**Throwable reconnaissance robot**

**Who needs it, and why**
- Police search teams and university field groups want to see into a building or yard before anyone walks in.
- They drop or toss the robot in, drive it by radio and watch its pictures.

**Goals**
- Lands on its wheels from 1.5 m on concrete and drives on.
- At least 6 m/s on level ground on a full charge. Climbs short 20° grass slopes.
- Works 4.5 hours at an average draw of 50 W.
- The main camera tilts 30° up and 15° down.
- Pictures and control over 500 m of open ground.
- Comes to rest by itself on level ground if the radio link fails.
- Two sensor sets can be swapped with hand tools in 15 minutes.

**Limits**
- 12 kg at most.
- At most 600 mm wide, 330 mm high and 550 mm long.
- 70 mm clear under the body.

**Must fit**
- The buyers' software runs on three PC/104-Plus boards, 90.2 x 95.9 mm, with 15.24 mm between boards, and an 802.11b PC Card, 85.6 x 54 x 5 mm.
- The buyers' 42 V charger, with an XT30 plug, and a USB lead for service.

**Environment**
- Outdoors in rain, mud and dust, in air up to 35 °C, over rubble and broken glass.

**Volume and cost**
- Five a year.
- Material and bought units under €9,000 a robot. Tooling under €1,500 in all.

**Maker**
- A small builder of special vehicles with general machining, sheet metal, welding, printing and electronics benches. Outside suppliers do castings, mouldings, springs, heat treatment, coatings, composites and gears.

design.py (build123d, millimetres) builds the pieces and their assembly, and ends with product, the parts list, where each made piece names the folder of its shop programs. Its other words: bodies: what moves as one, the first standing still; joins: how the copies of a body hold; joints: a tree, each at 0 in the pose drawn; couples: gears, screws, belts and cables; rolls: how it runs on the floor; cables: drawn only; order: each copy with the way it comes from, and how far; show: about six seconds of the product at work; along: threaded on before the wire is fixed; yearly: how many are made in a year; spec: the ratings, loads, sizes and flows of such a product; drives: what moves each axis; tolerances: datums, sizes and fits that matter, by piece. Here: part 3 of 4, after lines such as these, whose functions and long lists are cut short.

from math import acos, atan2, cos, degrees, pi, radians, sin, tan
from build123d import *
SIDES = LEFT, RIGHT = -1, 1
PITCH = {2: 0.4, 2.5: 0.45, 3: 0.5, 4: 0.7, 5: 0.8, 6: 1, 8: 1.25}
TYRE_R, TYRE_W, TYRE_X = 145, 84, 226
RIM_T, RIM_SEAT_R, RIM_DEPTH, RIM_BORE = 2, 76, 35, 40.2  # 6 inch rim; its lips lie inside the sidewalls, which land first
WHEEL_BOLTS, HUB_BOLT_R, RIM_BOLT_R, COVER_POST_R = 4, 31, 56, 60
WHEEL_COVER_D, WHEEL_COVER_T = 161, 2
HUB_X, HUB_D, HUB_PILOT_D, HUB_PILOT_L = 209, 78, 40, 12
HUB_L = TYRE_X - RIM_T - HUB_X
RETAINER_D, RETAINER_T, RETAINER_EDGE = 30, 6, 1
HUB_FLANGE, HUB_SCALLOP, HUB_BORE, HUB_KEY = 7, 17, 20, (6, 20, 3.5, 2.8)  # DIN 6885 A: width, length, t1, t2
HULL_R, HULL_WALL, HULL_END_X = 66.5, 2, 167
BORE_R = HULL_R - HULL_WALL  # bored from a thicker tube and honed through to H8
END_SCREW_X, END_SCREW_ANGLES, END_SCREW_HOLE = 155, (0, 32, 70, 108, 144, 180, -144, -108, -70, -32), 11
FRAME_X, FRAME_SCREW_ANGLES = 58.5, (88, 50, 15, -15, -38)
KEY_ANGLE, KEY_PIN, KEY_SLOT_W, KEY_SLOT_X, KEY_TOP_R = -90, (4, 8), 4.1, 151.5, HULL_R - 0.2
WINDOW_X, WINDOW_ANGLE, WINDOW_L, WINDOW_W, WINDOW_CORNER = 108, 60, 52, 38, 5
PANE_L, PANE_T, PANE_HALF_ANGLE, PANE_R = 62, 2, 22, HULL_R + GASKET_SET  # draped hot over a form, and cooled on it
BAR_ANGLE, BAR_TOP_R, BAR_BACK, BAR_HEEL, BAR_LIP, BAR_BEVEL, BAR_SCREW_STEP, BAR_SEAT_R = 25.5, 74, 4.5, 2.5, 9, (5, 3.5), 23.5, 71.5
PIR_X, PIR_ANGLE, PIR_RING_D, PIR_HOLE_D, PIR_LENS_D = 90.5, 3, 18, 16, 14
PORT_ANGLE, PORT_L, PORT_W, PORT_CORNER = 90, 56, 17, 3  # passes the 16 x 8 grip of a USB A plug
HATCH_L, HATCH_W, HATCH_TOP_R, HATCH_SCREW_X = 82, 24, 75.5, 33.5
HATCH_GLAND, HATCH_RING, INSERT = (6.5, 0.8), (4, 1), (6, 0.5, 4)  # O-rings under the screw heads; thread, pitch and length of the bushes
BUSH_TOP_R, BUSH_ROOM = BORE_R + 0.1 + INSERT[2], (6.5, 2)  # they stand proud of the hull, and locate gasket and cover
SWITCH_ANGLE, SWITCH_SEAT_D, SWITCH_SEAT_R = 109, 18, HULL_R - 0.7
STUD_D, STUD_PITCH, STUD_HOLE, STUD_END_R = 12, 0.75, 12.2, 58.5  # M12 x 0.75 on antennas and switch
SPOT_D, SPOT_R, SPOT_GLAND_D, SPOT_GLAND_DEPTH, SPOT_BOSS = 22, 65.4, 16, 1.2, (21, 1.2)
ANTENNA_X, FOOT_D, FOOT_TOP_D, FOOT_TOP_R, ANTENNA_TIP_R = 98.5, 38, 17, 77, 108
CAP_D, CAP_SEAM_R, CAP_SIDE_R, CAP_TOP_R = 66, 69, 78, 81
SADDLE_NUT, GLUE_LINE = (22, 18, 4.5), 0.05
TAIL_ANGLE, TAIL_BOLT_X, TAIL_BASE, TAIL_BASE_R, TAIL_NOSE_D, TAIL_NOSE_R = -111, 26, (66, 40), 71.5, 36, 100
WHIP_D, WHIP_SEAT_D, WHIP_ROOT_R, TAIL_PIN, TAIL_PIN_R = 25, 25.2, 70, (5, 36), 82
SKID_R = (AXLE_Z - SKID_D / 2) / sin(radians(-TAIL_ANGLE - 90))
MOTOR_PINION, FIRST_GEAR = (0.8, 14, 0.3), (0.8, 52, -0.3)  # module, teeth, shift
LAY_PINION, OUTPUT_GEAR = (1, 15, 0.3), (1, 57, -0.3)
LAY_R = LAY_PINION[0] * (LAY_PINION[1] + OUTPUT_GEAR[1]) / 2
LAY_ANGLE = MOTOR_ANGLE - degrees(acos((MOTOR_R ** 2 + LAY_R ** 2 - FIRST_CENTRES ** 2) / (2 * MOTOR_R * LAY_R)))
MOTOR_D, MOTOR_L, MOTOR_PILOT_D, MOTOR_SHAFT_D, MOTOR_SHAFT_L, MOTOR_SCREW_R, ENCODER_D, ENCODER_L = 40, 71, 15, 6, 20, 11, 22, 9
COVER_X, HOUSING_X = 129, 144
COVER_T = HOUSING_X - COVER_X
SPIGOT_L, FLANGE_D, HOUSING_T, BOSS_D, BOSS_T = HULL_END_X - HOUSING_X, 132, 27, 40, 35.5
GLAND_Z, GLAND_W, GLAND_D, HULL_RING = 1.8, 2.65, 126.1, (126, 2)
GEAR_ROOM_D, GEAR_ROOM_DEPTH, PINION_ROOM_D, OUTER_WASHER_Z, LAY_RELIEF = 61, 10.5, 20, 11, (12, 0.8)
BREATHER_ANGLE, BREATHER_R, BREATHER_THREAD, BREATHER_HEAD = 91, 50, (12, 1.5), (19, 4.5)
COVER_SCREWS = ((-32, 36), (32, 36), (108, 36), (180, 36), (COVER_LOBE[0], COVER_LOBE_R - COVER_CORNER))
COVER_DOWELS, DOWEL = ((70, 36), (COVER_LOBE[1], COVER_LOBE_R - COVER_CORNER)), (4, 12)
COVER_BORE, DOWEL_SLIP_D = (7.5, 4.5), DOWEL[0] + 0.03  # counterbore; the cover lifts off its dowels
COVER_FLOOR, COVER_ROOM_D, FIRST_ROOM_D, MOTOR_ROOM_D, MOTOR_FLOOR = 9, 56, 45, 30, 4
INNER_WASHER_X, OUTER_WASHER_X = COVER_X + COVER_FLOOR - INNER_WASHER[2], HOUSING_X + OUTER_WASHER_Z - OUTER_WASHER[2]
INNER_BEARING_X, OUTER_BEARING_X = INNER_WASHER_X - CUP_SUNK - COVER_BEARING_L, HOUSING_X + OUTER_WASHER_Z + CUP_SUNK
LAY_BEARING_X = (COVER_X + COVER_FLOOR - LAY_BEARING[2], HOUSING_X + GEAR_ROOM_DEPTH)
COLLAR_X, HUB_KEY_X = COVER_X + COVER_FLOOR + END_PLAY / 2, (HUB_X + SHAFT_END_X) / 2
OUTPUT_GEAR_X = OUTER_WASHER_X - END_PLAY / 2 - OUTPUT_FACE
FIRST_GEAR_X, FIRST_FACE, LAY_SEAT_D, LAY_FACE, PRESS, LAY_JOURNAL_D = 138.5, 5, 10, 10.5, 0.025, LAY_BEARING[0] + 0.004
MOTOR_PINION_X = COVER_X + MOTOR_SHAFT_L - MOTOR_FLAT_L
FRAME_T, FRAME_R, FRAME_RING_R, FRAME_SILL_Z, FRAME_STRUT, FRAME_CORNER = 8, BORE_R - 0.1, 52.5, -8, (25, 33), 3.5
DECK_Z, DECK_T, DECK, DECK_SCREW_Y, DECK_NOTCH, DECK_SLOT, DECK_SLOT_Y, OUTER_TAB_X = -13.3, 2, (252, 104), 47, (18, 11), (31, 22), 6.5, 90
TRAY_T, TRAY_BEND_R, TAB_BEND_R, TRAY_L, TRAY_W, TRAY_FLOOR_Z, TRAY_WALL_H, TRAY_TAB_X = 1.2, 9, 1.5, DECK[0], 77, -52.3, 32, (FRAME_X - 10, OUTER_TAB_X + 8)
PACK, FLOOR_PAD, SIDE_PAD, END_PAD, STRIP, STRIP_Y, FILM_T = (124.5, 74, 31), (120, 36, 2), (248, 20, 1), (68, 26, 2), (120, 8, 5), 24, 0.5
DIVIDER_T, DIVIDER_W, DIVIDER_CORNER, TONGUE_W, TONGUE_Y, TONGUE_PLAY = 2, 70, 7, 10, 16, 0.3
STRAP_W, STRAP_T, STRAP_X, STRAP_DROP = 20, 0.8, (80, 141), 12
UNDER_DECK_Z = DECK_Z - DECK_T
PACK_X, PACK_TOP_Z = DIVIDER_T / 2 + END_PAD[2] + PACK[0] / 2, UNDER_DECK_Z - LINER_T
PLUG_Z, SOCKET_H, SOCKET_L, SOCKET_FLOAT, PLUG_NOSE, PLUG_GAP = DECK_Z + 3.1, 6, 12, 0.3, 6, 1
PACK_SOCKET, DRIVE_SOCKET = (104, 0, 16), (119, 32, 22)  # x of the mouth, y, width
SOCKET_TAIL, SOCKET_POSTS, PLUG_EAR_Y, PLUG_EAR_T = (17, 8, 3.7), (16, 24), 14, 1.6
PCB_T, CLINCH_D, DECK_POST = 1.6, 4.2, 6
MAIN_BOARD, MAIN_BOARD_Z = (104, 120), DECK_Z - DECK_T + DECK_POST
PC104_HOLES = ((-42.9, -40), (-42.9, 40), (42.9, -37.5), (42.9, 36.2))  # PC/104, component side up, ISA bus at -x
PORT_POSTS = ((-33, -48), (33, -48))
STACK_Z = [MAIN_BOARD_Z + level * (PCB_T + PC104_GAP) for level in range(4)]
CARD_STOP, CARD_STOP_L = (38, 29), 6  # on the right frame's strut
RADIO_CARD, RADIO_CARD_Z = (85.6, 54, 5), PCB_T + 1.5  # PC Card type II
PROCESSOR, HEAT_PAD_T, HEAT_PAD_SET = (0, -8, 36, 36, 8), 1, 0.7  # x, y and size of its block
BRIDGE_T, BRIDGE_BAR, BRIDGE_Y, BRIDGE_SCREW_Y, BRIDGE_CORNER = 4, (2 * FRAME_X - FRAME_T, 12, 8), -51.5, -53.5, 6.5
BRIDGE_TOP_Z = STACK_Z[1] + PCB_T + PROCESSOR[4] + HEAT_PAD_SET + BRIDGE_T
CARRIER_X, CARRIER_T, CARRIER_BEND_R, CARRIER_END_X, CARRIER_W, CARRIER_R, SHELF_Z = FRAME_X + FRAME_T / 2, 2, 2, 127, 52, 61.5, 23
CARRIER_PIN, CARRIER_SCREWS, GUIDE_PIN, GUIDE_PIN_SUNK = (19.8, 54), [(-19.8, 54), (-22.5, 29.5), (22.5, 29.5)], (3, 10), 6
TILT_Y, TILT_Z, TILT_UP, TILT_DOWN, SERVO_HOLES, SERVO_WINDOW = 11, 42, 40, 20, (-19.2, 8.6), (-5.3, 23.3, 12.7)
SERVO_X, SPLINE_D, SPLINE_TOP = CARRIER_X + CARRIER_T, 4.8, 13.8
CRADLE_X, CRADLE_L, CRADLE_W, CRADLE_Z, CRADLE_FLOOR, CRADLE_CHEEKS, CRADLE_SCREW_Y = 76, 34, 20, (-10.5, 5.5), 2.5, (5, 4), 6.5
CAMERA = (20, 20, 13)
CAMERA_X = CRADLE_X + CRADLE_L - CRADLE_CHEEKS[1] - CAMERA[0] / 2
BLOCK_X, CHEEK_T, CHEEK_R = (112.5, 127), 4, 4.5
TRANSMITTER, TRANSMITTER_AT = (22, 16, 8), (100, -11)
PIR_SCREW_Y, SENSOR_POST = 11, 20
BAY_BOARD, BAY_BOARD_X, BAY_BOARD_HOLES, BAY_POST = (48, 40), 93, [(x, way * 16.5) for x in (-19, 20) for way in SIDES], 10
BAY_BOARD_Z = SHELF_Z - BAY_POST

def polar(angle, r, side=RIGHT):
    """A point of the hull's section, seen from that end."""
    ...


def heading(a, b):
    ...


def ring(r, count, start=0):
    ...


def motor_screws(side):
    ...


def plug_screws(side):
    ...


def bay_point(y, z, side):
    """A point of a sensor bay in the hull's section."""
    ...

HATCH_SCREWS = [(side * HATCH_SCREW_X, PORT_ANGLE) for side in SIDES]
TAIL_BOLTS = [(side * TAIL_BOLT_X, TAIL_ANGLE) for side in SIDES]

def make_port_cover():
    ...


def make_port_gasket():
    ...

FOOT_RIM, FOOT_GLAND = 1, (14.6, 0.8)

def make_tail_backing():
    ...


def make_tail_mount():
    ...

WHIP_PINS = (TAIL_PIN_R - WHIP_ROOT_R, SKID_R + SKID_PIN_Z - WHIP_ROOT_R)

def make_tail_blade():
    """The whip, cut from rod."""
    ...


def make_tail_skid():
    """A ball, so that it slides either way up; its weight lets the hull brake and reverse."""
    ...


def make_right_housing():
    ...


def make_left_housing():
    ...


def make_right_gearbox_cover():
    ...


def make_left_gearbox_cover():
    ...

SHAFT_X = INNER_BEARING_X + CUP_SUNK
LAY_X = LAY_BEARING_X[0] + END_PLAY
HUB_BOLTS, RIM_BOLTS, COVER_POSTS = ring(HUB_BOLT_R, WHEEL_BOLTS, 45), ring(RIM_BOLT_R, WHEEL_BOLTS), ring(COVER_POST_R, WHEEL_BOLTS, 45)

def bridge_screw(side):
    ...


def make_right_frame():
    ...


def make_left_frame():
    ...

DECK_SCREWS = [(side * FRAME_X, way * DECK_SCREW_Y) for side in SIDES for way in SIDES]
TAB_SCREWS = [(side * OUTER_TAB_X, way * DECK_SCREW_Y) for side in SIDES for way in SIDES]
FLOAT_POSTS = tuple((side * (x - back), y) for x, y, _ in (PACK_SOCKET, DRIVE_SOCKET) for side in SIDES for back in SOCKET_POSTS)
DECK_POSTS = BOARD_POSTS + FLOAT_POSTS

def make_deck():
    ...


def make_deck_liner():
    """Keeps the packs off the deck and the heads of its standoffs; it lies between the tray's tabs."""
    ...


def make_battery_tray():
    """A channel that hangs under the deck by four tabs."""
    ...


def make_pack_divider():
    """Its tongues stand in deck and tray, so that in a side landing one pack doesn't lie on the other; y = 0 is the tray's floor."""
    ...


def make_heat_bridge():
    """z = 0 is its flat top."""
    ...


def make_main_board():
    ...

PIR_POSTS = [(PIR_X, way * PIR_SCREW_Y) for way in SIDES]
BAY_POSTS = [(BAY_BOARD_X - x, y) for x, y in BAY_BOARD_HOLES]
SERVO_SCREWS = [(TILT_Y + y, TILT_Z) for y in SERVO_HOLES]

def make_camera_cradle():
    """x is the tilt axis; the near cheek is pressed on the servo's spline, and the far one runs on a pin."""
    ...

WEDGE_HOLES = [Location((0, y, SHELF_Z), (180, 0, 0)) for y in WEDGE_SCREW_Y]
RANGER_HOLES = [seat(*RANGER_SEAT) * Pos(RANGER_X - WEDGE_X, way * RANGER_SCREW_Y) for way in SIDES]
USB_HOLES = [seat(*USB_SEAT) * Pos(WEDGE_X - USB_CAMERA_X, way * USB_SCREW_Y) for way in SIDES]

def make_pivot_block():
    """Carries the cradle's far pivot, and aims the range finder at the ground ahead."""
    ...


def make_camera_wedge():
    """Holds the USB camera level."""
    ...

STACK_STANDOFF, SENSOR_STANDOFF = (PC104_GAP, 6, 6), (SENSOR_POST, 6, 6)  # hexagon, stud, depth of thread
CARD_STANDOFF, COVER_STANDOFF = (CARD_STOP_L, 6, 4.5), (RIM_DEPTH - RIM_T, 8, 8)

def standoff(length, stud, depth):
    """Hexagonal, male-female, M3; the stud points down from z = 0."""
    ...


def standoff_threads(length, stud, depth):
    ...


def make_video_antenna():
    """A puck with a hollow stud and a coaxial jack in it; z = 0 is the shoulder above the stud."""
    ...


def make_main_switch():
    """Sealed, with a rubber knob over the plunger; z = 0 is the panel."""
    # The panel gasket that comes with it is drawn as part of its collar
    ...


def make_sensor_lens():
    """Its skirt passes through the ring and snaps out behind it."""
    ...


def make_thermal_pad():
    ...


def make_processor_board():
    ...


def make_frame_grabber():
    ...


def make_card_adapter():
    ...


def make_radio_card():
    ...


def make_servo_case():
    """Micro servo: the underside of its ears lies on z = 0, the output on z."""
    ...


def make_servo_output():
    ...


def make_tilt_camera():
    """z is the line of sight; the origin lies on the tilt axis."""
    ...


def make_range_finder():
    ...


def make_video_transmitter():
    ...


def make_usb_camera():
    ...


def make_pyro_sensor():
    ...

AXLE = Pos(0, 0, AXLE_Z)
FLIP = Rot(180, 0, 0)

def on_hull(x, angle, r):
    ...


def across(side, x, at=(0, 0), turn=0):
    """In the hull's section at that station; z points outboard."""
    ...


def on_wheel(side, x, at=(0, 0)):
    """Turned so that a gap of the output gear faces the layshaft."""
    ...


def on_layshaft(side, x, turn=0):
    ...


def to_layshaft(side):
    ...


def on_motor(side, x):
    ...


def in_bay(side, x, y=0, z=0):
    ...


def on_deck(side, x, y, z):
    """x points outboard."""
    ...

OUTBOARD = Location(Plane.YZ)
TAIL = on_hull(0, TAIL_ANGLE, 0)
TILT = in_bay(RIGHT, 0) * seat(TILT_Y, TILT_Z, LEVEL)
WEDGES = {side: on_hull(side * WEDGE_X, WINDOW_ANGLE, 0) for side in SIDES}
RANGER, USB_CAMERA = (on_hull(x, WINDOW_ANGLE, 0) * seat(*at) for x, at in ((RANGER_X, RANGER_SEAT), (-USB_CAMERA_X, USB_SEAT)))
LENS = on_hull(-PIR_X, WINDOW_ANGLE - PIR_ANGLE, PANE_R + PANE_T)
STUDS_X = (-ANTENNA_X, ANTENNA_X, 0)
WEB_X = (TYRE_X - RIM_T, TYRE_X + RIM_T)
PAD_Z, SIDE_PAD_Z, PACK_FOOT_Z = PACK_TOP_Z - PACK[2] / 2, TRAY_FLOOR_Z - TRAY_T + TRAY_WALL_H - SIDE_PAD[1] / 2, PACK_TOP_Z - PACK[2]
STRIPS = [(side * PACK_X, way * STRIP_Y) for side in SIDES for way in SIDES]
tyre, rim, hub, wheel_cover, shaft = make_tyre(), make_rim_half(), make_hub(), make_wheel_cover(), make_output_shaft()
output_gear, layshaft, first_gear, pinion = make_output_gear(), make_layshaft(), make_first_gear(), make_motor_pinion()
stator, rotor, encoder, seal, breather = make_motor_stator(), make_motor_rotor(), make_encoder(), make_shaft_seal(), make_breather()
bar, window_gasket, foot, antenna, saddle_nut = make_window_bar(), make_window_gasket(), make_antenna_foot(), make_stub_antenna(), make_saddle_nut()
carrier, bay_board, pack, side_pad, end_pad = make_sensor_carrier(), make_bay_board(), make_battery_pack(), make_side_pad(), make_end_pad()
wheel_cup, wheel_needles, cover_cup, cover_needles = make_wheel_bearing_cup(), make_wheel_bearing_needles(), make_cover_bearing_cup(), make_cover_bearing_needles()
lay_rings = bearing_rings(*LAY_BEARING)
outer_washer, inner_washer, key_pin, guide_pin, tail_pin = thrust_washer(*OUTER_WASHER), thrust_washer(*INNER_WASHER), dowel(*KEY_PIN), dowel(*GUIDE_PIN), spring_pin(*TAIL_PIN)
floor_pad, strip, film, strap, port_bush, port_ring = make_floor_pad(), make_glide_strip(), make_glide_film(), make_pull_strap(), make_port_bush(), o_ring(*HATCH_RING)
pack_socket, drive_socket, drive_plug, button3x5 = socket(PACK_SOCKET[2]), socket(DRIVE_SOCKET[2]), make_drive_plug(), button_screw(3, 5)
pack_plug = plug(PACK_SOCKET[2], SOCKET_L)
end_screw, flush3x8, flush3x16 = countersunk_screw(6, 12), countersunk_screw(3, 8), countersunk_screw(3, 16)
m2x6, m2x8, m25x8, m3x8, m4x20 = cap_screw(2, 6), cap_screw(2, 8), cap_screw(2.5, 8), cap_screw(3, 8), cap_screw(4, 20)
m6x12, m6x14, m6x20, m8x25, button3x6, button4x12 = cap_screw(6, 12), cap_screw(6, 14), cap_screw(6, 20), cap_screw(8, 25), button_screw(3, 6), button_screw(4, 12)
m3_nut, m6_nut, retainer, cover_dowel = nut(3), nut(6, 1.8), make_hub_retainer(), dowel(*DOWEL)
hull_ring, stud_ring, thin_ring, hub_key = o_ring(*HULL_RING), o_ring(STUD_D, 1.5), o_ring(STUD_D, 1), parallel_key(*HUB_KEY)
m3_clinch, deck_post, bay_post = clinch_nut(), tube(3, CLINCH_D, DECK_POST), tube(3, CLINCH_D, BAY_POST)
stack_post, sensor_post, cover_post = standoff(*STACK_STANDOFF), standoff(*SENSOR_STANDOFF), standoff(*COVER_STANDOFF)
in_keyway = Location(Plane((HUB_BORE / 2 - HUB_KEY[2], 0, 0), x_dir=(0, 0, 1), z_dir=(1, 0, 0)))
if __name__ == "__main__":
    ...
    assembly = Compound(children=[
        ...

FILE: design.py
        LENS * make_sensor_lens(),  # Fresnel lens-1
        on_hull(0, PORT_ANGLE, HULL_R) * make_port_gasket(),  # Port gasket-1
        on_hull(0, PORT_ANGLE, PANE_R) * make_port_cover(),  # Port cover-1
        *[on_hull(x, a, BUSH_TOP_R) * port_bush for x, a in HATCH_SCREWS],  # Port bush
        *[on_hull(x, a, HATCH_TOP_R - HATCH_GLAND[1] / 2) * port_ring for x, a in HATCH_SCREWS],  # Port screw O-ring
        *[on_hull(x, a, HATCH_TOP_R) * button4x12 for x, a in HATCH_SCREWS],  # Port screw, nylon patch
        on_hull(0, SWITCH_ANGLE, SWITCH_SEAT_R) * make_main_switch(),  # Main switch-1
        *[on_hull(s * ANTENNA_X, 0, SPOT_R) * foot for s in SIDES],  # Antenna foot
        *[on_hull(s * ANTENNA_X, 0, FOOT_TOP_R - FOOT_GLAND[1] / 2) * thin_ring for s in SIDES],  # Antenna shoulder O-ring
        *[on_hull(s * ANTENNA_X, 0, FOOT_TOP_R) * antenna for s in SIDES],  # Stub antenna
        *[on_hull(x, 0, SPOT_R + SPOT_GLAND_DEPTH / 2) * stud_ring for x in STUDS_X],  # Antenna O-ring
        *[on_hull(x, 0, BORE_R - GLUE_LINE) * saddle_nut for x in STUDS_X],  # Saddle nut
        on_hull(0, SWITCH_ANGLE, BORE_R - GLUE_LINE) * saddle_nut,  # Saddle nut-4
        on_hull(0, 0, SPOT_R) * make_video_antenna(),  # Video antenna-1
        on_hull(0, 0, CAP_TOP_R) * button3x6,  # Radiator screw-1

        on_hull(0, TAIL_ANGLE, HULL_R) * make_tail_mount(),  # Tail mount-1
        on_hull(0, TAIL_ANGLE, BORE_R - GLUE_LINE) * make_tail_backing(),  # Tail backing plate-1
        *[on_hull(x, a, TAIL_BASE_R) * m6x14 for x, a in TAIL_BOLTS],  # Tail mount screw, thread lock
        TAIL * Pos(0, 0, WHIP_ROOT_R) * make_tail_blade(),  # Tail blade-1
        TAIL * Pos(0, 0, SKID_R) * make_tail_skid(),  # Tail skid-1
        *[TAIL * Pos(0, 0, WHIP_ROOT_R + z) * OUTBOARD * tail_pin for z in WHIP_PINS],  # Tail pin

        across(LEFT, HOUSING_X) * make_left_housing(),  # Left gearbox housing-1
        across(RIGHT, HOUSING_X) * make_right_housing(),  # Right gearbox housing-1
        across(LEFT, COVER_X) * make_left_gearbox_cover(),  # Left gearbox cover-1
        across(RIGHT, COVER_X) * make_right_gearbox_cover(),  # Right gearbox cover-1
        *[across(s, COVER_X + COVER_BORE[1], polar(a, r, s)) * FLIP * m4x20 for s in SIDES for a, r in COVER_SCREWS],  # Gearbox screw, thread lock
        *[across(s, HOUSING_X - DOWEL[1] / 2, polar(a, r, s)) * cover_dowel for s in SIDES for a, r in COVER_DOWELS],  # Gearbox dowel
        *[across(s, HOUSING_X + GLAND_Z + GLAND_W / 2) * hull_ring for s in SIDES],  # Hull O-ring
        *[across(s, HOUSING_X + BOSS_T) * FLIP * seal for s in SIDES],  # Shaft seal
        *[across(s, HOUSING_X + HOUSING_T, polar(BREATHER_ANGLE, BREATHER_R, s)) * breather for s in SIDES],  # Breather
        *[on_hull(s * END_SCREW_X, KEY_ANGLE, KEY_TOP_R) * FLIP * key_pin for s in SIDES],  # Drive key pin
        *[across(s, OUTER_BEARING_X) * wheel_cup for s in SIDES],  # Wheel bearing cup
        *[across(s, OUTER_BEARING_X) * wheel_needles for s in SIDES],  # Wheel bearing needles
        *[across(s, INNER_BEARING_X) * cover_cup for s in SIDES],  # Cover bearing cup
        *[across(s, INNER_BEARING_X) * cover_needles for s in SIDES],  # Cover bearing needles
        *[across(s, OUTER_WASHER_X) * outer_washer for s in SIDES],  # Housing thrust washer
        *[across(s, INNER_WASHER_X) * inner_washer for s in SIDES],  # Cover thrust washer
        *[on_layshaft(s, x) * lay_rings[0] for s in SIDES for x in LAY_BEARING_X],  # Layshaft bearing inner ring
        *[on_layshaft(s, x) * lay_rings[1] for s in SIDES for x in LAY_BEARING_X],  # Layshaft bearing outer ring
        *[on_motor(s, COVER_X) * stator for s in SIDES],  # Motor stator
        *[on_motor(s, COVER_X) * rotor for s in SIDES],  # Motor rotor
        *[on_motor(s, COVER_X - MOTOR_L) * encoder for s in SIDES],  # Motor encoder
        *[across(s, COVER_X + MOTOR_FLOOR, at) * m3x8 for s in SIDES for at in motor_screws(s)],  # Motor screw, thread lock
        *[on_deck(s, *DRIVE_SOCKET[:2], PLUG_Z) * drive_plug for s in SIDES],  # Drive plug
        *[across(s, COVER_X - PLUG_EAR_T, at) * FLIP * button3x6 for s in SIDES for at in plug_screws(s)],  # Plug screw, thread lock
        *[on_motor(s, MOTOR_PINION_X) * pinion for s in SIDES],  # Motor pinion
        *[on_layshaft(s, FIRST_GEAR_X, to_layshaft(s) + 180 + 180 / FIRST_GEAR[1]) * first_gear for s in SIDES],  # First gear
        *[on_layshaft(s, LAY_X, heading(polar(LAY_ANGLE, LAY_R, s), (0, 0))) * layshaft for s in SIDES],  # Layshaft
        *[on_wheel(s, OUTPUT_GEAR_X) * output_gear for s in SIDES],  # Output gear
        *[on_wheel(s, SHAFT_X) * shaft for s in SIDES],  # Output shaft
        *[on_wheel(s, HUB_KEY_X) * in_keyway * hub_key for s in SIDES],  # Hub key

        *[on_wheel(s, HUB_X) * hub for s in SIDES],  # Hub
        *[on_wheel(s, HUB_X + HUB_L + HUB_PILOT_L) * retainer for s in SIDES],  # Hub retainer
        *[on_wheel(s, HUB_X + HUB_L + HUB_PILOT_L + RETAINER_T) * m8x25 for s in SIDES],  # Hub screw, thread lock
        *[on_wheel(s, TYRE_X) * way * rim for s in SIDES for way in (FLIP, Location())],  # Rim half
        *[on_wheel(s, TYRE_X) * tyre for s in SIDES],  # Tyre
        *[on_wheel(s, WEB_X[1], at) * m6x20 for s in SIDES for at in HUB_BOLTS],  # Wheel bolt
        *[on_wheel(s, WEB_X[0] - HUB_FLANGE, at) * FLIP * m6_nut for s in SIDES for at in HUB_BOLTS],  # Wheel nut
        *[on_wheel(s, WEB_X[1], at) * m6x12 for s in SIDES for at in RIM_BOLTS],  # Rim bolt
        *[on_wheel(s, WEB_X[0], at) * FLIP * m6_nut for s in SIDES for at in RIM_BOLTS],  # Rim nut
        *[on_wheel(s, WEB_X[1], at) * cover_post for s in SIDES for at in COVER_POSTS],  # Wheel cover post
        *[on_wheel(s, WEB_X[0], at) * FLIP * m3_nut for s in SIDES for at in COVER_POSTS],  # Post nut, thread lock
        *[on_wheel(s, TYRE_X + RIM_DEPTH) * wheel_cover for s in SIDES],  # Wheel cover
        *[on_wheel(s, TYRE_X + RIM_DEPTH + WHEEL_COVER_T, at) * flush3x8 for s in SIDES for at in COVER_POSTS],  # Wheel cover screw, nylon patch

        across(LEFT, FRAME_X - FRAME_T / 2) * make_left_frame(),  # Left frame-1
        across(RIGHT, FRAME_X - FRAME_T / 2) * make_right_frame(),  # Right frame-1
        across(RIGHT, FRAME_X - FRAME_T / 2, bay_point(*CARD_STOP, RIGHT)) * FLIP * standoff(*CARD_STANDOFF),  # Card stop-1
        *[in_bay(s, CARRIER_X - GUIDE_PIN_SUNK, s * CARRIER_PIN[0], CARRIER_PIN[1]) * OUTBOARD * guide_pin for s in SIDES],  # Module guide pin
        AXLE * Pos(0, 0, UNDER_DECK_Z) * make_deck(),  # Deck-1
        AXLE * Pos(0, 0, PACK_TOP_Z) * make_deck_liner(),  # Deck liner-1
        *[AXLE * Pos(x, y, UNDER_DECK_Z) * deck_post for x, y in DECK_POSTS],  # Deck standoff
        AXLE * Pos(0, 0, TRAY_FLOOR_Z - TRAY_T) * make_battery_tray(),  # Battery tray-1
        *[AXLE * Pos(x, y, UNDER_DECK_Z - TRAY_T) * FLIP * m3x8 for x, y in DECK_SCREWS + TAB_SCREWS],  # Deck screw, thread lock
        *[AXLE * Pos(x, y, DECK_Z) * m3_clinch for x, y in TAB_SCREWS],  # Deck nut
        *[on_deck(s, *PACK_SOCKET[:2], PLUG_Z) * pack_socket for s in SIDES],  # Pack socket
        *[on_deck(s, *DRIVE_SOCKET[:2], PLUG_Z) * drive_socket for s in SIDES],  # Drive socket
        *[AXLE * Pos(x, y, MAIN_BOARD_Z) * button3x5 for x, y in FLOAT_POSTS],  # Socket screw, thread lock

        across(RIGHT, -DIVIDER_T / 2, (0, TRAY_FLOOR_Z)) * make_pack_divider(),  # Pack divider-1
        *[AXLE * Pos(s * PACK_X, 0, TRAY_FLOOR_Z) * floor_pad for s in SIDES],  # Floor pad
        *[AXLE * Pos(x, y, TRAY_FLOOR_Z) * strip for x, y in STRIPS],  # Glide strip
        *[AXLE * Pos(x, y, PACK_FOOT_Z - FILM_T) * film for x, y in STRIPS],  # Glide film
        *[AXLE * Pos(0, way * TRAY_W / 2, SIDE_PAD_Z) * Rot(way * 90, 0, 0) * side_pad for way in SIDES],  # Side pad
        *[on_deck(s, PACK_X, 0, PACK_TOP_Z) * pack for s in SIDES],  # Battery pack
        *[on_deck(s, *PACK_SOCKET[:2], PLUG_Z) * pack_plug for s in SIDES],  # Pack plug
        *[on_deck(s, STRAP_X[0], 0, PACK_FOOT_Z) * strap for s in SIDES],  # Pull strap
        *[across(s, x, (0, PAD_Z)) * end_pad for x in (PACK_X + PACK[0] / 2, DIVIDER_T / 2) for s in SIDES],  # Pack pad
        AXLE * Pos(0, 0, MAIN_BOARD_Z) * make_main_board(),  # Power and motor board-1
        *[AXLE * Pos(x, y, z + PCB_T) * stack_post for z in STACK_Z[:3] for x, y in PC104_HOLES],  # Stack standoff
        AXLE * Pos(0, 0, STACK_Z[1]) * make_processor_board(),  # Processor board-1
        AXLE * Pos(*PROCESSOR[:2], BRIDGE_TOP_Z - BRIDGE_T - HEAT_PAD_SET) * make_thermal_pad(),  # Thermal pad-1
        AXLE * Pos(0, 0, BRIDGE_TOP_Z) * make_heat_bridge(),  # Heat bridge-1
        *[across(s, CARRIER_X, bridge_screw(s)) * flush3x16 for s in SIDES],  # Bridge screw, thread lock
        AXLE * Pos(0, 0, STACK_Z[2]) * make_frame_grabber(),  # Frame grabber-1
        AXLE * Pos(0, 0, STACK_Z[3]) * make_card_adapter(),  # Card adapter-1
        AXLE * Pos(4.5, 0, STACK_Z[3] + RADIO_CARD_Z) * make_radio_card(),  # Radio card-1
        *[AXLE * Pos(x, y, STACK_Z[3] + PCB_T) * button3x6 for x, y in PC104_HOLES],  # Board screw, thread lock
        *[AXLE * Pos(x, y, MAIN_BOARD_Z + PCB_T) * button3x6 for x, y in PORT_POSTS],  # Board screw, thread lock

        *[in_bay(s, CARRIER_X) * carrier for s in SIDES],  # Sensor carrier
        *[in_bay(s, SERVO_X, s * y, z) * OUTBOARD * m3x8 for s in SIDES for y, z in CARRIER_SCREWS],  # Carrier screw, thread lock
        *[in_bay(s, x, y, SHELF_Z) * FLIP * bay_post for s in SIDES for x, y in BAY_POSTS],  # Bay standoff
        *[in_bay(LEFT, x, y, SHELF_Z - CARRIER_T) * FLIP * m3_clinch for x, y in PIR_POSTS],  # Shelf nut
        *[in_bay(s, BAY_BOARD_X, 0, BAY_BOARD_Z) * Rot(0, 180, 0) * bay_board for s in SIDES],  # Bay controller
        *[in_bay(s, x, y, BAY_BOARD_Z - PCB_T) * FLIP * button3x6 for s in SIDES for x, y in BAY_POSTS],  # Board screw, thread lock
        in_bay(RIGHT, SERVO_X, TILT_Y, TILT_Z) * OUTBOARD * make_servo_case(),  # Tilt servo case-1
        TILT * Pos(SERVO_X, 0, 0) * OUTBOARD * make_servo_output(),  # Tilt servo output-1
        *[in_bay(RIGHT, SERVO_X + 2.5, y, z) * OUTBOARD * m2x6 for y, z in SERVO_SCREWS],  # Servo screw, thread lock
        TILT * Pos(CRADLE_X + CRADLE_CHEEKS[0], 0, 0) * OUTBOARD * m2x6,  # Servo screw, thread lock-3
        TILT * Pos(CRADLE_X, 0, 0) * make_camera_cradle(),  # Camera cradle-1
        TILT * Pos(CAMERA_X, 0, 0) * make_tilt_camera(),  # Tilt camera-1
        *[TILT * Pos(CRADLE_X + CRADLE_L, way * CRADLE_SCREW_Y, 0) * OUTBOARD * m2x8 for way in SIDES],  # Camera screw, thread lock
        TILT * Pos(BLOCK_X[0] + CHEEK_T - GUIDE_PIN[1], 0, 0) * OUTBOARD * guide_pin,  # Tilt pivot pin-1
        WEDGES[RIGHT] * make_pivot_block(),  # Pivot block-1
        WEDGES[LEFT] * make_camera_wedge(),  # Camera wedge-1
        *[WEDGES[s] * place * Pos(0, 0, CARRIER_T) * button3x6 for s in SIDES for place in WEDGE_HOLES],  # Wedge screw, thread lock
        RANGER * make_range_finder(),  # Range finder-1
        *[WEDGES[RIGHT] * place * Pos(0, 0, PCB_T) * m2x6 for place in RANGER_HOLES],  # Range finder screw, nylon patch
        in_bay(RIGHT, *TRANSMITTER_AT, SHELF_Z) * make_video_transmitter(),  # Video transmitter-1
        *[in_bay(LEFT, x, y, SHELF_Z) * sensor_post for x, y in PIR_POSTS],  # Sensor standoff
        USB_CAMERA * make_usb_camera(),  # USB camera-1
        in_bay(LEFT, PIR_X, 0, SHELF_Z + SENSOR_POST) * make_pyro_sensor(),  # Pyroelectric sensor-1
        *[in_bay(LEFT, x, y, SHELF_Z + SENSOR_POST + PCB_T) * button3x6 for x, y in PIR_POSTS],  # Board screw, thread lock
        *[WEDGES[LEFT] * place * Pos(0, 0, PCB_T) * button3x6 for place in USB_HOLES],  # Board screw, thread lock
    ])


def made(folder, material, finish, *threads):
    return {"folder": folder, "material": material, "finish": finish, **({"threads": list(threads)} if threads else {})}


def unit(name, material, finish, grams, *threads):
    return {"bought": name, "material": material, "finish": finish, "grams": grams, **({"threads": list(threads)} if threads else {})}


def standard(name, finish="blackened steel"):
    return {"bought": name, "finish": finish}


def thread(male, d, pitch, start, end):
    return {"male": male, "d": d, "pitch": pitch, "from": list(start), "to": list(end)}


AL6061, AL7075, AL5052, GEAR_STEEL, ACETAL = "aluminium 6061-T6", "aluminium 7075-T6", "aluminium 5052-H32", "case-hardening steel 16MnCr5", "acetal (POM)"
BLACK, STAINLESS = "#1a1b1e anodised", "stainless steel"
MOTOR = "brushed DC motor 40 x 71, 150 W 42 V, 0.21 N m, 6700 rpm, with suppression capacitors and two-channel encoder"
WHEEL_BEARING, COVER_BEARING = "drawn cup needle bearing HK2520, 25 x 32 x 20", "drawn cup needle bearing HK1816, 18 x 24 x 16"
CONTACTS = "two 15 A and four signal contacts"
SERVO = "hobby servo micro 13 g, metal gears, 0.18 N m, with potentiometer"

PIECES = {
    "Hull": made("hull", "titanium grade 2", "#9c9f98 titanium"),
    "Window gasket": made("window_gasket", "rubber EPDM", "black rubber"),
    "Left window pane": made("left_pane", "PC", "clear"),
    "Right window pane": made("right_pane", "PC", "clear"),
    "Window bar": made("window_bar", AL6061, BLACK),
    "Lens ring": made("lens_ring", AL6061, BLACK),
    "Port gasket": made("port_gasket", "rubber EPDM", "black rubber"),
    "Port cover": made("port_cover", AL6061, BLACK),
    "Antenna foot": made("antenna_foot", AL6061, BLACK),
    "Saddle nut": made("saddle_nut", AL7075, "aluminium", thread(False, STUD_D, STUD_PITCH, (0, 0, 0), (0, 0, -SADDLE_NUT[2]))),
    "Port bush": made("port_bush", "phosphor bronze", "bronze", *[thread(*size, (0, 0, 0), (0, 0, -INSERT[2])) for size in ((True, *INSERT[:2]), (False, 4, PITCH[4]))]),
    "Tail mount": made("tail_mount", AL7075, BLACK),
    "Tail backing plate": made("tail_backing", AL7075, "aluminium"),
    "Tail blade": made("tail_blade", "TPU", "black plastic"),
    "Tail skid": made("tail_skid", "stainless steel 304", STAINLESS),
    "Left gearbox housing": made("left_housing", AL7075, BLACK),
    "Right gearbox housing": made("right_housing", AL7075, BLACK),
    "Left gearbox cover": made("left_cover", AL7075, BLACK),
    "Right gearbox cover": made("right_cover", AL7075, BLACK),
    "Motor pinion": made("motor_pinion", GEAR_STEEL, "steel"),
    "First gear": made("first_gear", GEAR_STEEL, "steel"),
    "Layshaft": made("layshaft", GEAR_STEEL, "steel"),
    "Output gear": made("output_gear", GEAR_STEEL, "steel"),
    "Output shaft": made("output_shaft", GEAR_STEEL, "bright steel"),
    "Hub": made("hub", AL7075, "aluminium"),
    "Hub retainer": made("hub_retainer", AL7075, "aluminium"),
    "Rim half": made("rim_half", AL6061, "white paint"),
    "Wheel cover": made("wheel_cover", "ASA", "white plastic"),
    "Left frame": made("left_frame", AL6061, "aluminium"),
    "Right frame": made("right_frame", AL6061, "aluminium"),
    "Deck": made("deck", AL5052, "aluminium"),
    "Deck liner": made("deck_liner", "PC", "black plastic"),
    "Battery tray": made("battery_tray", AL5052, "aluminium"),
    "Pack divider": made("pack_divider", AL5052, "aluminium"),
    "Glide strip": made("glide_strip", "foam", "dark grey foam"),  # open-cell polyurethane, 25 kPa at a quarter's squeeze, as are the pads
    "Glide film": {**made("glide_film", "PC", "black plastic"), "flexible": True},
    "Heat bridge": made("heat_bridge", AL6061, BLACK),
    "Floor pad": made("floor_pad", "foam", "dark grey foam"),
    "Side pad": made("side_pad", "foam", "dark grey foam"),
    "Pack pad": made("pack_pad", "foam", "dark grey foam"),
    "Power and motor board": made("main_board", "FR4", "green plastic"),
    "Bay controller": made("bay_board", "FR4", "green plastic"),
    "Sensor carrier": made("sensor_carrier", AL5052, BLACK),
    "Camera cradle": made("camera_cradle", ACETAL, "black plastic"),
    "Pivot block": made("pivot_block", AL6061, BLACK),
    "Camera wedge": made("camera_wedge", AL6061, BLACK),

    "Tyre": unit("stud tyre 4.10/3.50-6, foam filled", "rubber", "#26282a rubber", 2300),  # a stock tyre: a two-ply carcass of 1 kg and 1.3 kg of polyurethane filling
    "Motor stator": unit(MOTOR, "steel", "black paint", 350, *[thread(False, 3, 0.5, (x, y, 0), (x, y, -5.5)) for x, y in ring(MOTOR_SCREW_R, 3, 180)]),
    "Motor rotor": unit(MOTOR, "steel", "steel", 130),
    "Motor encoder": unit(MOTOR, "PA6", "black plastic", 8),
    "Battery pack": unit("lithium polymer battery pack 37 V 3.2 Ah, 118 Wh, with protection, monitor and thermistor", "lithium polymer", "blue plastic", 660),
    "Pull strap": {**unit("polyester webbing 20 x 0.8, self-adhesive", "webbing", "black fabric", 1), "flexible": True},
    "Pack socket": unit(f"blind-mating socket 16 mm, {CONTACTS}", "PA6", "black plastic", 3),
    "Pack plug": unit(f"blind-mating plug 16 mm, {CONTACTS}", "PA6", "black plastic", 3),  # the gearbox cover's boss stands behind it and keeps it in
    "Drive socket": unit(f"blind-mating socket 22 mm, {CONTACTS}", "PA6", "black plastic", 4),
    "Drive plug": unit(f"blind-mating plug 22 mm, {CONTACTS}", "PA6", "black plastic", 3),
    "Thermal pad": unit("thermal gap pad 36 x 36 x 1, 3 W/m K", "silicone", "grey rubber", 3),
    "Processor board": unit("PC/104-Plus processor board, 32 bit, 5 V 6 W", "FR4", "green plastic", 110),
    "Frame grabber": unit("PC/104-Plus frame grabber, four channels, 5 V 1.5 W", "FR4", "green plastic", 80),
    "Card adapter": unit("PC/104-Plus PC Card adapter, 5 V 0.5 W", "FR4", "green plastic", 80),
    "Radio card": unit("802.11b PC Card with two antenna sockets, 5 V 1.5 W", "stainless steel", STAINLESS, 40),
    "Stub antenna": unit("stub antenna 2.4 GHz, M12 x 0.75 stud", "PA6", "black plastic", 14,
                         thread(True, STUD_D, STUD_PITCH, (0, 0, -8), (0, 0, STUD_END_R - FOOT_TOP_R))),
    "Main switch": unit("sealed latching push switch 12 mm, IP67, 48 V 2 A", "PA6", "black plastic", 7, thread(True, STUD_D, STUD_PITCH, (0, 0, 0), (0, 0, -7.3))),
    "Video antenna": unit("puck antenna 902 to 928 MHz, 50 ohm, 66 mm, M12 x 0.75 stud", "ABS", "black plastic", 70,
                          thread(True, STUD_D, STUD_PITCH, (0, 0, -1), (0, 0, STUD_END_R - SPOT_R)),
                          thread(False, 3, PITCH[3], (0, 0, CAP_TOP_R - SPOT_R), (0, 0, CAP_TOP_R - SPOT_R - 8))),
    "Breather": unit("membrane vent plug M12 x 1.5, IP67", "PA6", "black plastic", 3, thread(True, *BREATHER_THREAD, (0, 0, 0), (0, 0, -8))),
    "Fresnel lens": unit("snap-in Fresnel lens 14 mm for a pyroelectric sensor", "HDPE", "white plastic", 0.2),
    "Tilt servo case": unit(SERVO, "PA6-GF30", "black plastic", 12.7),
    "Tilt servo output": unit(SERVO, "brass", "brass", 0.7, thread(False, 2, 0.4, (0, 0, SPLINE_TOP), (0, 0, SPLINE_TOP - 4))),
    "Tilt camera": unit("colour video camera 20 x 20, 12 V 1 W", "aluminium", "#1c1e22 plastic", 14,
                        *[thread(False, 2, 0.4, (CAMERA[0] / 2, way * CRADLE_SCREW_Y, 0), (CAMERA[0] / 2 - 5, way * CRADLE_SCREW_Y, 0)) for way in SIDES]),
    "Range finder": unit("infrared range finder 10 to 150 cm, 5 V 0.2 W", "ABS", "black plastic", 2.5),
    "Video transmitter": unit("900 MHz FM video transmitter module with buffered video output, 12 V 1.5 W", "steel", "zinc steel", 9),
    "USB camera": unit("USB colour camera module, 5 V 0.8 W", "FR4", "#1c1e22 plastic", 10),
    "Pyroelectric sensor": unit("pyroelectric sensor module, 5 V 1 mW", "FR4", "green plastic", 4),
    "Shaft seal": unit("rotary shaft seal 25 x 32 x 4 with dust lip, nbr", "rubber", "black rubber", 2.2),
    **{f"{name} bearing {part}": unit(size, material, "bright steel", grams)
       for name, size, masses in (("Wheel", WHEEL_BEARING, (18.15, 14.85)), ("Cover", COVER_BEARING, (9.9, 8.1)))
       for part, material, grams in zip(("cup", "needles"), ("case-hardened sheet steel", "bearing steel 100Cr6 needles in a steel cage"), masses)},
    "Housing thrust washer": unit("thrust washer ISO 6525 26 x 44 x 1.5, steel with bronze and PTFE face", "steel", "steel", 11),
    "Cover thrust washer": unit("thrust washer ISO 6525 18 x 32 x 1.5, steel with bronze and PTFE face", "steel", "steel", 6),
    "Tail pin": unit("slotted spring pin ISO 8752 5 x 36, stainless", "stainless steel", STAINLESS, 3.4),
    "Hub key": unit("parallel key DIN6885 A 6 x 6 x 20, steel C45", "steel C45", "bright steel", 5.2),
    "Stack standoff": unit("male-female hexagon standoff M3 x 15.24 + 6, 5.5 across flats, aluminium", "aluminium", "aluminium", 1.05, *standoff_threads(*STACK_STANDOFF)),
    "Card stop": unit("male-female hexagon standoff M3 x 6 + 6, 5.5 across flats, brass", "brass", "brass", 1.41, *standoff_threads(*CARD_STANDOFF)),
    "Sensor standoff": unit("male-female hexagon standoff M3 x 20 + 6, 5.5 across flats, brass", "brass", "brass", 4.45, *standoff_threads(*SENSOR_STANDOFF)),
    "Wheel cover post": unit("male-female hexagon standoff M3 x 33 + 8, 5.5 across flats, aluminium", "aluminium", "aluminium", 2.35,
                             *standoff_threads(*COVER_STANDOFF)),
    **{f"Layshaft bearing {half} ring": standard("BEARING 688", "bright steel") for half in ("inner", "outer")},
    "Hull O-ring": standard("ORING 126x2", "black rubber"),  # in silicone grease: a drive then comes out with 50 N, drawn by its wheel
    "Port screw O-ring": standard("ORING 4x1", "black rubber"),
    "Antenna O-ring": standard("ORING 12x1.5", "black rubber"),
    "Antenna shoulder O-ring": standard("ORING 12x1", "black rubber"),
    "Lens O-ring": standard("ORING 12x1", "black rubber"),
    "Gearbox dowel": standard("ISO2338 4x12", "bright steel"),
    **{name: standard("ISO2338 3x10", "bright steel") for name in ("Tilt pivot pin", "Module guide pin")},
    **{name: standard("ISO2338 4x8", STAINLESS) for name in ("Chassis key pin", "Drive key pin")},
    "Deck standoff": standard("STANDOFF M3x6", "zinc steel"),
    **{name: standard("CLINCH M3", "zinc steel") for name in ("Shelf nut", "Deck nut")},
    "Bay standoff": standard("STANDOFF M3x10", "zinc steel"),
    "End screw, thread lock": standard("ISO10642 M6x12"),
    "Frame screw, thread lock": standard("ISO10642 M3x8"),
    "Bridge screw, thread lock": standard("ISO10642 M3x16"),
    "Bar screw, nylon patch": standard("ISO4762 M2.5x8"),  # the patch goes all round and seals the thread
    "Port screw, nylon patch": standard("ISO7380 M4x12", STAINLESS),
    "Radiator screw": standard("ISO7380 M3x6", STAINLESS),
    "Tail mount screw, thread lock": standard("ISO4762 M6x14", STAINLESS),
    "Gearbox screw, thread lock": standard("ISO4762 M4x20"),
    "Motor screw, thread lock": standard("ISO4762 M3x8"),
    "Deck screw, thread lock": standard("ISO4762 M3x8"),
    "Carrier screw, thread lock": standard("ISO4762 M3x8"),
    "Hub screw, thread lock": standard("ISO4762 M8x25", "zinc steel"),
    "Wheel bolt": standard("ISO4762 M6x20", "zinc steel"),
    "Rim bolt": standard("ISO4762 M6x12", "zinc steel"),
    "Wheel nut": standard("ISO7040 M6", "zinc steel"),
    "Rim nut": standard("ISO7040 M6", "zinc steel"),
    "Post nut, thread lock": standard("ISO4032 M3", "zinc steel"),
    "Wheel cover screw, nylon patch": standard("ISO10642 M3x8", "white paint"),
    **{f"{name} screw, thread lock": standard("ISO7380 M3x6", STAINLESS) for name in ("Board", "Plug", "Wedge")},
    "Socket screw, thread lock": standard("ISO7380 M3x5", STAINLESS),
    "Servo screw, thread lock": standard("ISO4762 M2x6"),
    "Camera screw, thread lock": standard("ISO4762 M2x8"),
    "Range finder screw, nylon patch": standard("ISO4762 M2x6"),
}


def copies(name, count, start=1):
    return [f"{name}-{k}" for k in range(start, start + count)]


def of(side, name, count=1):
    """One side's copies of a piece that both sides have."""
    return copies(name, count, 1 + count * (side == RIGHT))


def one(side, name):
    return of(side, name)[0]


def point(place, *at):
    return [round(v, 3) for v in (place * Pos(*at or (0, 0, 0))).position]


def way_of(place, *way):
    return [round(v, 5) for v in (place * Pos(*way)).position - place.position]


def put(what, way=None, travel=40):
    return {"put": [what] if isinstance(what, str) else what, **({"from": list(way), "travel": travel} if way else {})}


def outward(angle):
    return way_of(on_hull(0, angle, 0), 0, 0, 1)


def from_inside(what, angle, side):
    """Along the bore from that end, then outward against the wall."""
    return {"put": [what], "path": [[-12 * v for v in outward(angle)], [side * 200, 0, 0]]}


def needles(side, name):
    return [one(side, f"{name} bearing {part}") for part in ("cup", "needles")]


def lay_bearing(side, k):
    return [of(side, f"Layshaft bearing {half} ring", 2)[k] for half in ("inner", "outer")]


NAME = {LEFT: "left", RIGHT: "right"}
UP, DOWN, TO_WINDOW, FROM_AXLE = (0, 0, 1), (0, 0, -1), outward(WINDOW_ANGLE), outward(WINDOW_ANGLE + 180)
housing_of = lambda side: f"{NAME[side].title()} gearbox housing-1"
cover_of = lambda side: f"{NAME[side].title()} gearbox cover-1"


def drive_steps(side):
    out, inn, name = (side, 0, 0), (-side, 0, 0), NAME[side]
    return [
        {"group": f"{name} shaft", "steps": [put(of(side, "Output shaft")), put(of(side, "Output gear"), out, 100)]},
        {"group": f"{name} layshaft", "steps": [put(of(side, "Layshaft")), put(of(side, "First gear"), inn, 20), put(lay_bearing(side, 0), inn, 15), put(lay_bearing(side, 1), out, 15)]},
        {"group": f"{name} gear set", "steps": [put(f"@{name} shaft"), put(f"@{name} layshaft", outward(LAY_ANGLE), 20)]},
        {"group": f"{name} motor", "steps": [put([one(side, f"Motor {part}") for part in ("stator", "rotor", "encoder")]), put(of(side, "Motor pinion"), out, 25)]},
        {"group": f"{name} cover", "steps": [
            put(cover_of(side)), put(needles(side, "Cover"), out, 35), put(of(side, "Cover thrust washer"), out, 15), put(of(side, "Drive plug"), inn, 20),
            put(of(side, "Plug screw, thread lock", 2), inn, 20), put(f"@{name} motor", inn, 30), put(of(side, "Motor screw, thread lock", 3), out, 25)]},
        {"group": f"{name} drive", "steps": [
            put(housing_of(side)), put(needles(side, "Wheel"), inn, 40), put(of(side, "Housing thrust washer"), inn, 20), put(of(side, "Drive key pin"), outward(KEY_ANGLE), 15),
            put(of(side, "Gearbox dowel", 2), inn, 15), put(of(side, "Breather"), out, 20), put(f"@{name} gear set", inn, 100),
            put(f"@{name} cover", inn, 35), put(of(side, "Gearbox screw, thread lock", len(COVER_SCREWS)), inn, 110), put(of(side, "Shaft seal"), out, 75),
            put(of(side, "Hull O-ring"), inn, 110)]}]


def wheel_steps(side):
    out, inn, name, n = (side, 0, 0), (-side, 0, 0), NAME[side], WHEEL_BOLTS
    inner, outer = of(side, "Rim half", 2)
    return [
        {"group": f"{name} wheel", "steps": [
            put(of(side, "Hub")), put(inner, out, 70), put(of(side, "Tyre"), out, 100), put(outer, out, 60),
            put(of(side, "Rim bolt", n) + of(side, "Wheel bolt", n) + of(side, "Wheel cover post", n), out, 70),
            put(of(side, "Rim nut", n) + of(side, "Wheel nut", n) + of(side, "Post nut, thread lock", n), inn, 60)]},
        put(of(side, "Hub key"), way_of(on_wheel(side, 0), 1, 0, 0), 15), put(f"@{name} wheel", out, 70), put(of(side, "Hub retainer"), out, 45),
        put(of(side, "Hub screw, thread lock"), out, 60), put(of(side, "Wheel cover"), out, 20), put(of(side, "Wheel cover screw, nylon patch", n), out, 20)]


def module_steps(side, sensors):
    return {"group": f"{NAME[side]} sensor module", "steps": [
        put(of(side, "Sensor carrier")), put(of(side, "Bay standoff", 4), TO_WINDOW, 55), *sensors,
        put(of(side, "Wedge screw, thread lock", 2), FROM_AXLE, 20),
        put(of(side, "Bay controller"), FROM_AXLE, 20), put(copies("Board screw, thread lock", 4, 7 + 4 * (side == RIGHT)), FROM_AXLE, 20)]}


def radial_steps(name, angles):
    return [put([of(side, name, len(angles))[k] for side in SIDES], outward(angle), 20) for k, angle in enumerate(angles)]


# The chassis is wired on the bench. Packs are plugged in by hand and drives plug themselves in as they slide home, with the switch off. The video antenna
# follows the chassis: its lead is drawn up through the nut, and snapped on outside with a plug that swivels. A module's leads end in plugs at its outer
# end, and the stubs' on their studs, all in reach from the open hull; the switch's plug faces the service port. Plugging these is no step here
ORDER = [
    {"group": "video antenna", "steps": [put("Video antenna-1"), put("Radiator screw-1", UP, 15)]},
    {"group": "tail", "steps": [put("Tail mount-1"), put("Tail blade-1", outward(TAIL_ANGLE), 40), put("Tail skid-1", outward(TAIL_ANGLE), 30),
                                put(copies("Tail pin", 2), (1, 0, 0), 60)]},
    {"group": "radio", "steps": [put("Card adapter-1"), put("Radio card-1", (1, 0, 0), 90)]},
    {"group": "left frame", "steps": [put("Left frame-1"), put("Module guide pin-1", (-1, 0, 0), 15)]},
    {"group": "right frame", "steps": [put("Right frame-1"), put("Card stop-1", (-1, 0, 0), 15), put("Module guide pin-2", (1, 0, 0), 15)]},
    {"group": "divider", "steps": [put("Pack divider-1"), put("Pack pad-3", (-1, 0, 0), 10), put("Pack pad-4", (1, 0, 0), 10)]},
    {"group": "tray", "steps": [put("Battery tray-1"), put(copies("Floor pad", 2) + copies("Glide strip", 4), UP, 45), put(copies("Glide film", 4), UP, 45),
                                *[{"put": [copy], "path": [[0, -2 * way, 0], [0, 0, 35]]} for copy, way in zip(copies("Side pad", 2), SIDES)], put("@divider", UP, 45)]},
    {"group": "chassis", "steps": [
        put("Deck-1"), put(copies("Deck standoff", len(DECK_POSTS)), DOWN, 15), put(copies("Deck nut", 4), UP, 10), put("Deck liner-1", DOWN, 10),
        put(copies("Pack socket", 2) + copies("Drive socket", 2), UP, 15), put(copies("Socket screw, thread lock", len(FLOAT_POSTS)), UP, 15),
        put("Power and motor board-1", UP, 15), put(copies("Board screw, thread lock", 2, 5), UP, 15),
        put(copies("Stack standoff", 4), UP, 15), put("Processor board-1", UP, 15), put(copies("Stack standoff", 4, 5), UP, 25),
        put("Thermal pad-1", UP, 15), put("Heat bridge-1", UP, 15), put("Frame grabber-1", UP, 15),
        put(copies("Stack standoff", 4, 9), UP, 25), put("@radio", UP, 15), put(copies("Board screw, thread lock", 4), UP, 20),
        *[{"put": [f"@{NAME[side]} frame"], "path": [[side * 8, 0, 0], [0, 0, 90]]} for side in SIDES],
        *[put(of(side, "Bridge screw, thread lock"), (side, 0, 0), 25) for side in SIDES], put("@tray", DOWN, 20), put(copies("Deck screw, thread lock", 8), DOWN, 50)]},
    {"group": "left pane", "steps": [put("Left window pane-1"), *[put(copy, way_of(LENS, 0, 0, 1), 10) for copy in ("Lens ring-1", "Lens O-ring-1", "Fresnel lens-1")]]},
    module_steps(LEFT, [put(copies("Shelf nut", 2), FROM_AXLE, 15), put(copies("Sensor standoff", 2), TO_WINDOW, 50), put("Pyroelectric sensor-1", TO_WINDOW, 25),
                        put(copies("Board screw, thread lock", 2, 15), TO_WINDOW, 30), put("Camera wedge-1", TO_WINDOW, 30),
                        put("USB camera-1", way_of(USB_CAMERA, 0, 0, 1), 25), put(copies("Board screw, thread lock", 2, 17), way_of(USB_CAMERA, 0, 0, 1), 30)]),
    module_steps(RIGHT, [put(["Tilt servo case-1", "Tilt servo output-1"], (1, 0, 0), 85), put(copies("Servo screw, thread lock", 2), (1, 0, 0), 70),
                         put("Camera cradle-1", (1, 0, 0), 55), {"put": ["Servo screw, thread lock-3"], "path": [[8, 0, 0], way_of(TILT, 0, 0, 30)]},
                         put("Tilt camera-1", way_of(TILT, 0, 0, 1), 35), put(copies("Camera screw, thread lock", 2), (1, 0, 0), 30),
                         put("Video transmitter-1", (1, 0, 0), 45), put("Pivot block-1", (1, 0, 0), 20), put("Tilt pivot pin-1", (1, 0, 0), 25),
                         put("Range finder-1", way_of(RANGER, 0, 0, 1), 25), put(copies("Range finder screw, nylon patch", 2), way_of(RANGER, 0, 0, 1), 25)]),
    *drive_steps(LEFT), *drive_steps(RIGHT),
    put("Hull-1"), put("Chassis key pin-1", outward(KEY_ANGLE), 15), put(copies("Port bush", 2), outward(PORT_ANGLE), 10), from_inside("Tail backing plate-1", TAIL_ANGLE, RIGHT),
    from_inside("Saddle nut-4", SWITCH_ANGLE, RIGHT), from_inside("Saddle nut-3", 0, RIGHT), from_inside("Saddle nut-1", 0, LEFT), from_inside("Saddle nut-2", 0, RIGHT),
    put("@tail", outward(TAIL_ANGLE), 20), put(copies("Tail mount screw, thread lock", 2), outward(TAIL_ANGLE), 60),
    put("@chassis", (1, 0, 0), 300), *radial_steps("Frame screw, thread lock", FRAME_SCREW_ANGLES),
    put(copies("Antenna O-ring", 3), UP, 10), put("@video antenna", UP, 20), put("Main switch-1", outward(SWITCH_ANGLE), 25),
    put("Port gasket-1", outward(PORT_ANGLE), 15), put("Port cover-1", outward(PORT_ANGLE), 15),
    put(copies("Port screw O-ring", 2), outward(PORT_ANGLE), 10), put(copies("Port screw, nylon patch", 2), outward(PORT_ANGLE), 20),
    put(copies("Antenna foot", 2), UP, 15), put(copies("Antenna shoulder O-ring", 2), UP, 10), put(copies("Stub antenna", 2), UP, 25),
    put(copies("Window gasket", 2), TO_WINDOW, 15), put(["@left pane"], TO_WINDOW, 15), put("Right window pane-1", TO_WINDOW, 15),
    *[step for k, way in enumerate(SIDES) for step in (
        put([of(side, "Window bar", 2)[k] for side in SIDES], outward(WINDOW_ANGLE + way * BAR_ANGLE), 15),
        put([c for side in SIDES for c in of(side, "Bar screw, nylon patch", 6)[3 * k:3 * k + 3]], outward(WINDOW_ANGLE + way * BAR_ANGLE), 20))],
    *[{"group": f"{NAME[side]} pack", "steps": [put(of(side, "Battery pack")), put(of(side, "Pack pad"), (side, 0, 0), 10), put(of(side, "Pull strap"), DOWN, 10)]}
      for side in SIDES],
    *[step for side in SIDES for step in (
        put(f"@{NAME[side]} pack", (side, 0, 0), 175), put(of(side, "Pack plug"), (side, 0, 0), 75), put(f"@{NAME[side]} sensor module", (side, 0, 0), 125),
        put(of(side, "Carrier screw, thread lock", len(CARRIER_SCREWS)), (side, 0, 0), 115), put(f"@{NAME[side]} drive", (side, 0, 0), 125))],
    *radial_steps("End screw, thread lock", END_SCREW_ANGLES),
    *wheel_steps(LEFT), *wheel_steps(RIGHT),
]

BODIES, JOINTS, COUPLES, DRIVES = {"hull": ["Hull-1"]}, [], [], []
JOINS = [
    ["Lens ring-1", "Left window pane-1", "glue"], ["Fresnel lens-1", "Lens ring-1", "snap"], ["Chassis key pin-1", "Hull-1", "press"],
    ["Tail pin-1", "Tail mount-1", "press"], ["Tail pin-2", "Tail skid-1", "press"],
    # Epoxy all round: it seals the holes, and the plates stay when tail, switch or antennas are changed from outside
    *[[copy, "Hull-1", "glue"] for copy in ("Tail backing plate-1", *copies("Saddle nut", 4), *copies("Port bush", 2))],
    # Their heads are bedded in a sealant that a hexagon key breaks
    *[[copy, "Hull-1", "glue"] for copy in copies("Frame screw, thread lock", 2 * len(FRAME_SCREW_ANGLES))],
    # Self-adhesive backs, and foam tape under the transmitter
    *[[copy, "Battery tray-1", "glue"] for copy in copies("Floor pad", 2) + copies("Side pad", 2) + copies("Glide strip", 4)], ["Deck liner-1", "Deck-1", "glue"],
    *[[*pair, "glue"] for pair in zip(copies("Glide film", 4), copies("Glide strip", 4))], *[[copy, "Pack divider-1", "glue"] for copy in copies("Pack pad", 2, 3)],
    ["Port gasket-1", "Port cover-1", "glue"], ["Thermal pad-1", "Processor board-1", "glue"], ["Video transmitter-1", "Sensor carrier-2", "glue"],
    ["Camera cradle-1", "Tilt servo output-1", "press"], ["Tilt pivot pin-1", "Pivot block-1", "press"],
    ["Radio card-1", "Card adapter-1", "press"],  # plugged into the 68-pin socket, where the card stop keeps it
    # Clinched, as are the bays' standoffs; their heads aren't drawn
    *[[copy, "Deck-1", "press"] for copy in copies("Deck standoff", len(DECK_POSTS)) + copies("Deck nut", 4)],
    *[[copy, "Sensor carrier-1", "press"] for copy in copies("Shelf nut", 2)],
]
for side in SIDES:
    name, lay_in = NAME[side], of(side, "Layshaft bearing inner ring", 2)
    BODIES[f"{name} wheel"] = [
        *[one(side, piece) for piece in ("Output shaft", "Output gear", "Hub key", "Hub", "Hub retainer", "Hub screw, thread lock", "Tyre", "Wheel cover",
                                         "Wheel bearing needles", "Cover bearing needles")], *of(side, "Rim half", 2),
        *[c for piece in ("Wheel bolt", "Wheel nut", "Rim bolt", "Rim nut", "Wheel cover post", "Post nut, thread lock", "Wheel cover screw, nylon patch")
          for c in of(side, piece, WHEEL_BOLTS)]]
    BODIES[f"{name} layshaft"] = [one(side, "Layshaft"), one(side, "First gear"), *lay_in]
    BODIES[f"{name} rotor"] = [one(side, "Motor rotor"), one(side, "Motor pinion")]
    JOINTS += [{"name": f"{name} {body}", "type": "hinge", "on": "hull", "moves": f"{name} {body}", "at": point(place), "axis": [1, 0, 0]}
               for body, place in (("wheel", across(side, OUTER_BEARING_X)), ("layshaft", on_layshaft(side, HOUSING_X)), ("rotor", on_motor(side, COVER_X)))]
    COUPLES += [{"follows": f"{name} layshaft", "drive": f"{name} wheel", "ratio": -OUTPUT_GEAR[1] / LAY_PINION[1], "between": [one(side, "Layshaft"), one(side, "Output gear")]},
                {"follows": f"{name} rotor", "drive": f"{name} layshaft", "ratio": -FIRST_GEAR[1] / MOTOR_PINION[1], "between": [one(side, "Motor pinion"), one(side, "First gear")]}]
    DRIVES += [{"joint": f"{name} wheel", "by": [one(side, "Motor stator"), one(side, "Motor rotor")], "rated": 2.8, "peak": 5.5, "speed": 2840}]  # 7.2 m/s on full packs
    JOINS += [[a, b, "press"] for a, b in (
        (one(side, "Wheel bearing cup"), housing_of(side)), (one(side, "Cover bearing cup"), cover_of(side)), *[(c, one(side, "Layshaft")) for c in lay_in],
        (one(side, "Drive key pin"), housing_of(side)), (one(side, "Module guide pin"), f"{name.title()} frame-1"),
        (one(side, "First gear"), one(side, "Layshaft")), (one(side, "Output gear"), one(side, "Output shaft")), (one(side, "Shaft seal"), housing_of(side)),
        *[(c, housing_of(side)) for c in of(side, "Gearbox dowel", 2)],
        *[(c, one(side, "Sensor carrier")) for c in of(side, "Bay standoff", 4)])]
    JOINS += [[one(side, "Tyre"), c, "press"] for c in of(side, "Rim half", 2)]  # and the split rim is bolted shut on the beads
    JOINS += [[one(side, "Housing thrust washer"), housing_of(side), "glue"], [one(side, "Cover thrust washer"), cover_of(side), "glue"]]  # bonded by their backs
    JOINS += [[one(side, "Motor pinion"), one(side, "Motor rotor"), "glue"]]  # retaining compound keeps it against the end of the flat
    JOINS += [*[[one(side, piece), one(side, "Battery pack"), "glue"] for piece in ("Pack pad", "Pull strap")], [one(side, "Window gasket"), "Hull-1", "glue"],
              [one(side, "Window gasket"), f"{name.title()} window pane-1", "glue"]]  # the gaskets are self-adhesive
BODIES["camera"] = ["Tilt servo output-1", "Camera cradle-1", "Tilt camera-1", "Servo screw, thread lock-3", *copies("Camera screw, thread lock", 2)]
JOINTS += [{"name": "camera tilt", "type": "hinge", "on": "hull", "moves": "camera", "at": point(TILT, CAMERA_X, 0, 0), "axis": [1, 0, 0],
            "range": [-TILT_UP, TILT_DOWN]}]  # kept by the bay controller; the servo's own stops lie further out
DRIVES += [{"joint": "camera tilt", "by": ["Tilt servo case-1", "Tilt servo output-1"], "rated": 0.06, "peak": 0.18, "speed": 300}]


def located(side, face_z, bore_z, dowel_z):
    """The joint face is datum A and the wheel shaft's bore datum B; dowels and layshaft bore are held to them."""
    at = lambda angle, r, z: [*[round(v, 3) for v in polar(angle, r, side)], z]
    return {"general": "ISO 2768-mK", "datums": [at(70, 32, face_z), [0, 0, bore_z]],
            "features": [*[{"at": at(a, r, dowel_z), "position": 0.02} for a, r in COVER_DOWELS], {"at": at(LAY_ANGLE, LAY_R, bore_z), "position": 0.02}]}


TOLERANCES = {f"{NAME[side].title()} gearbox {piece}": located(side, *heights) for side in SIDES
              for piece, heights in (("housing", (0, GEAR_ROOM_DEPTH + 2.5, 3)), ("cover", (COVER_T, COVER_FLOOR - 3.5, COVER_T - 3)))}


CABLE_BEND = 3.5
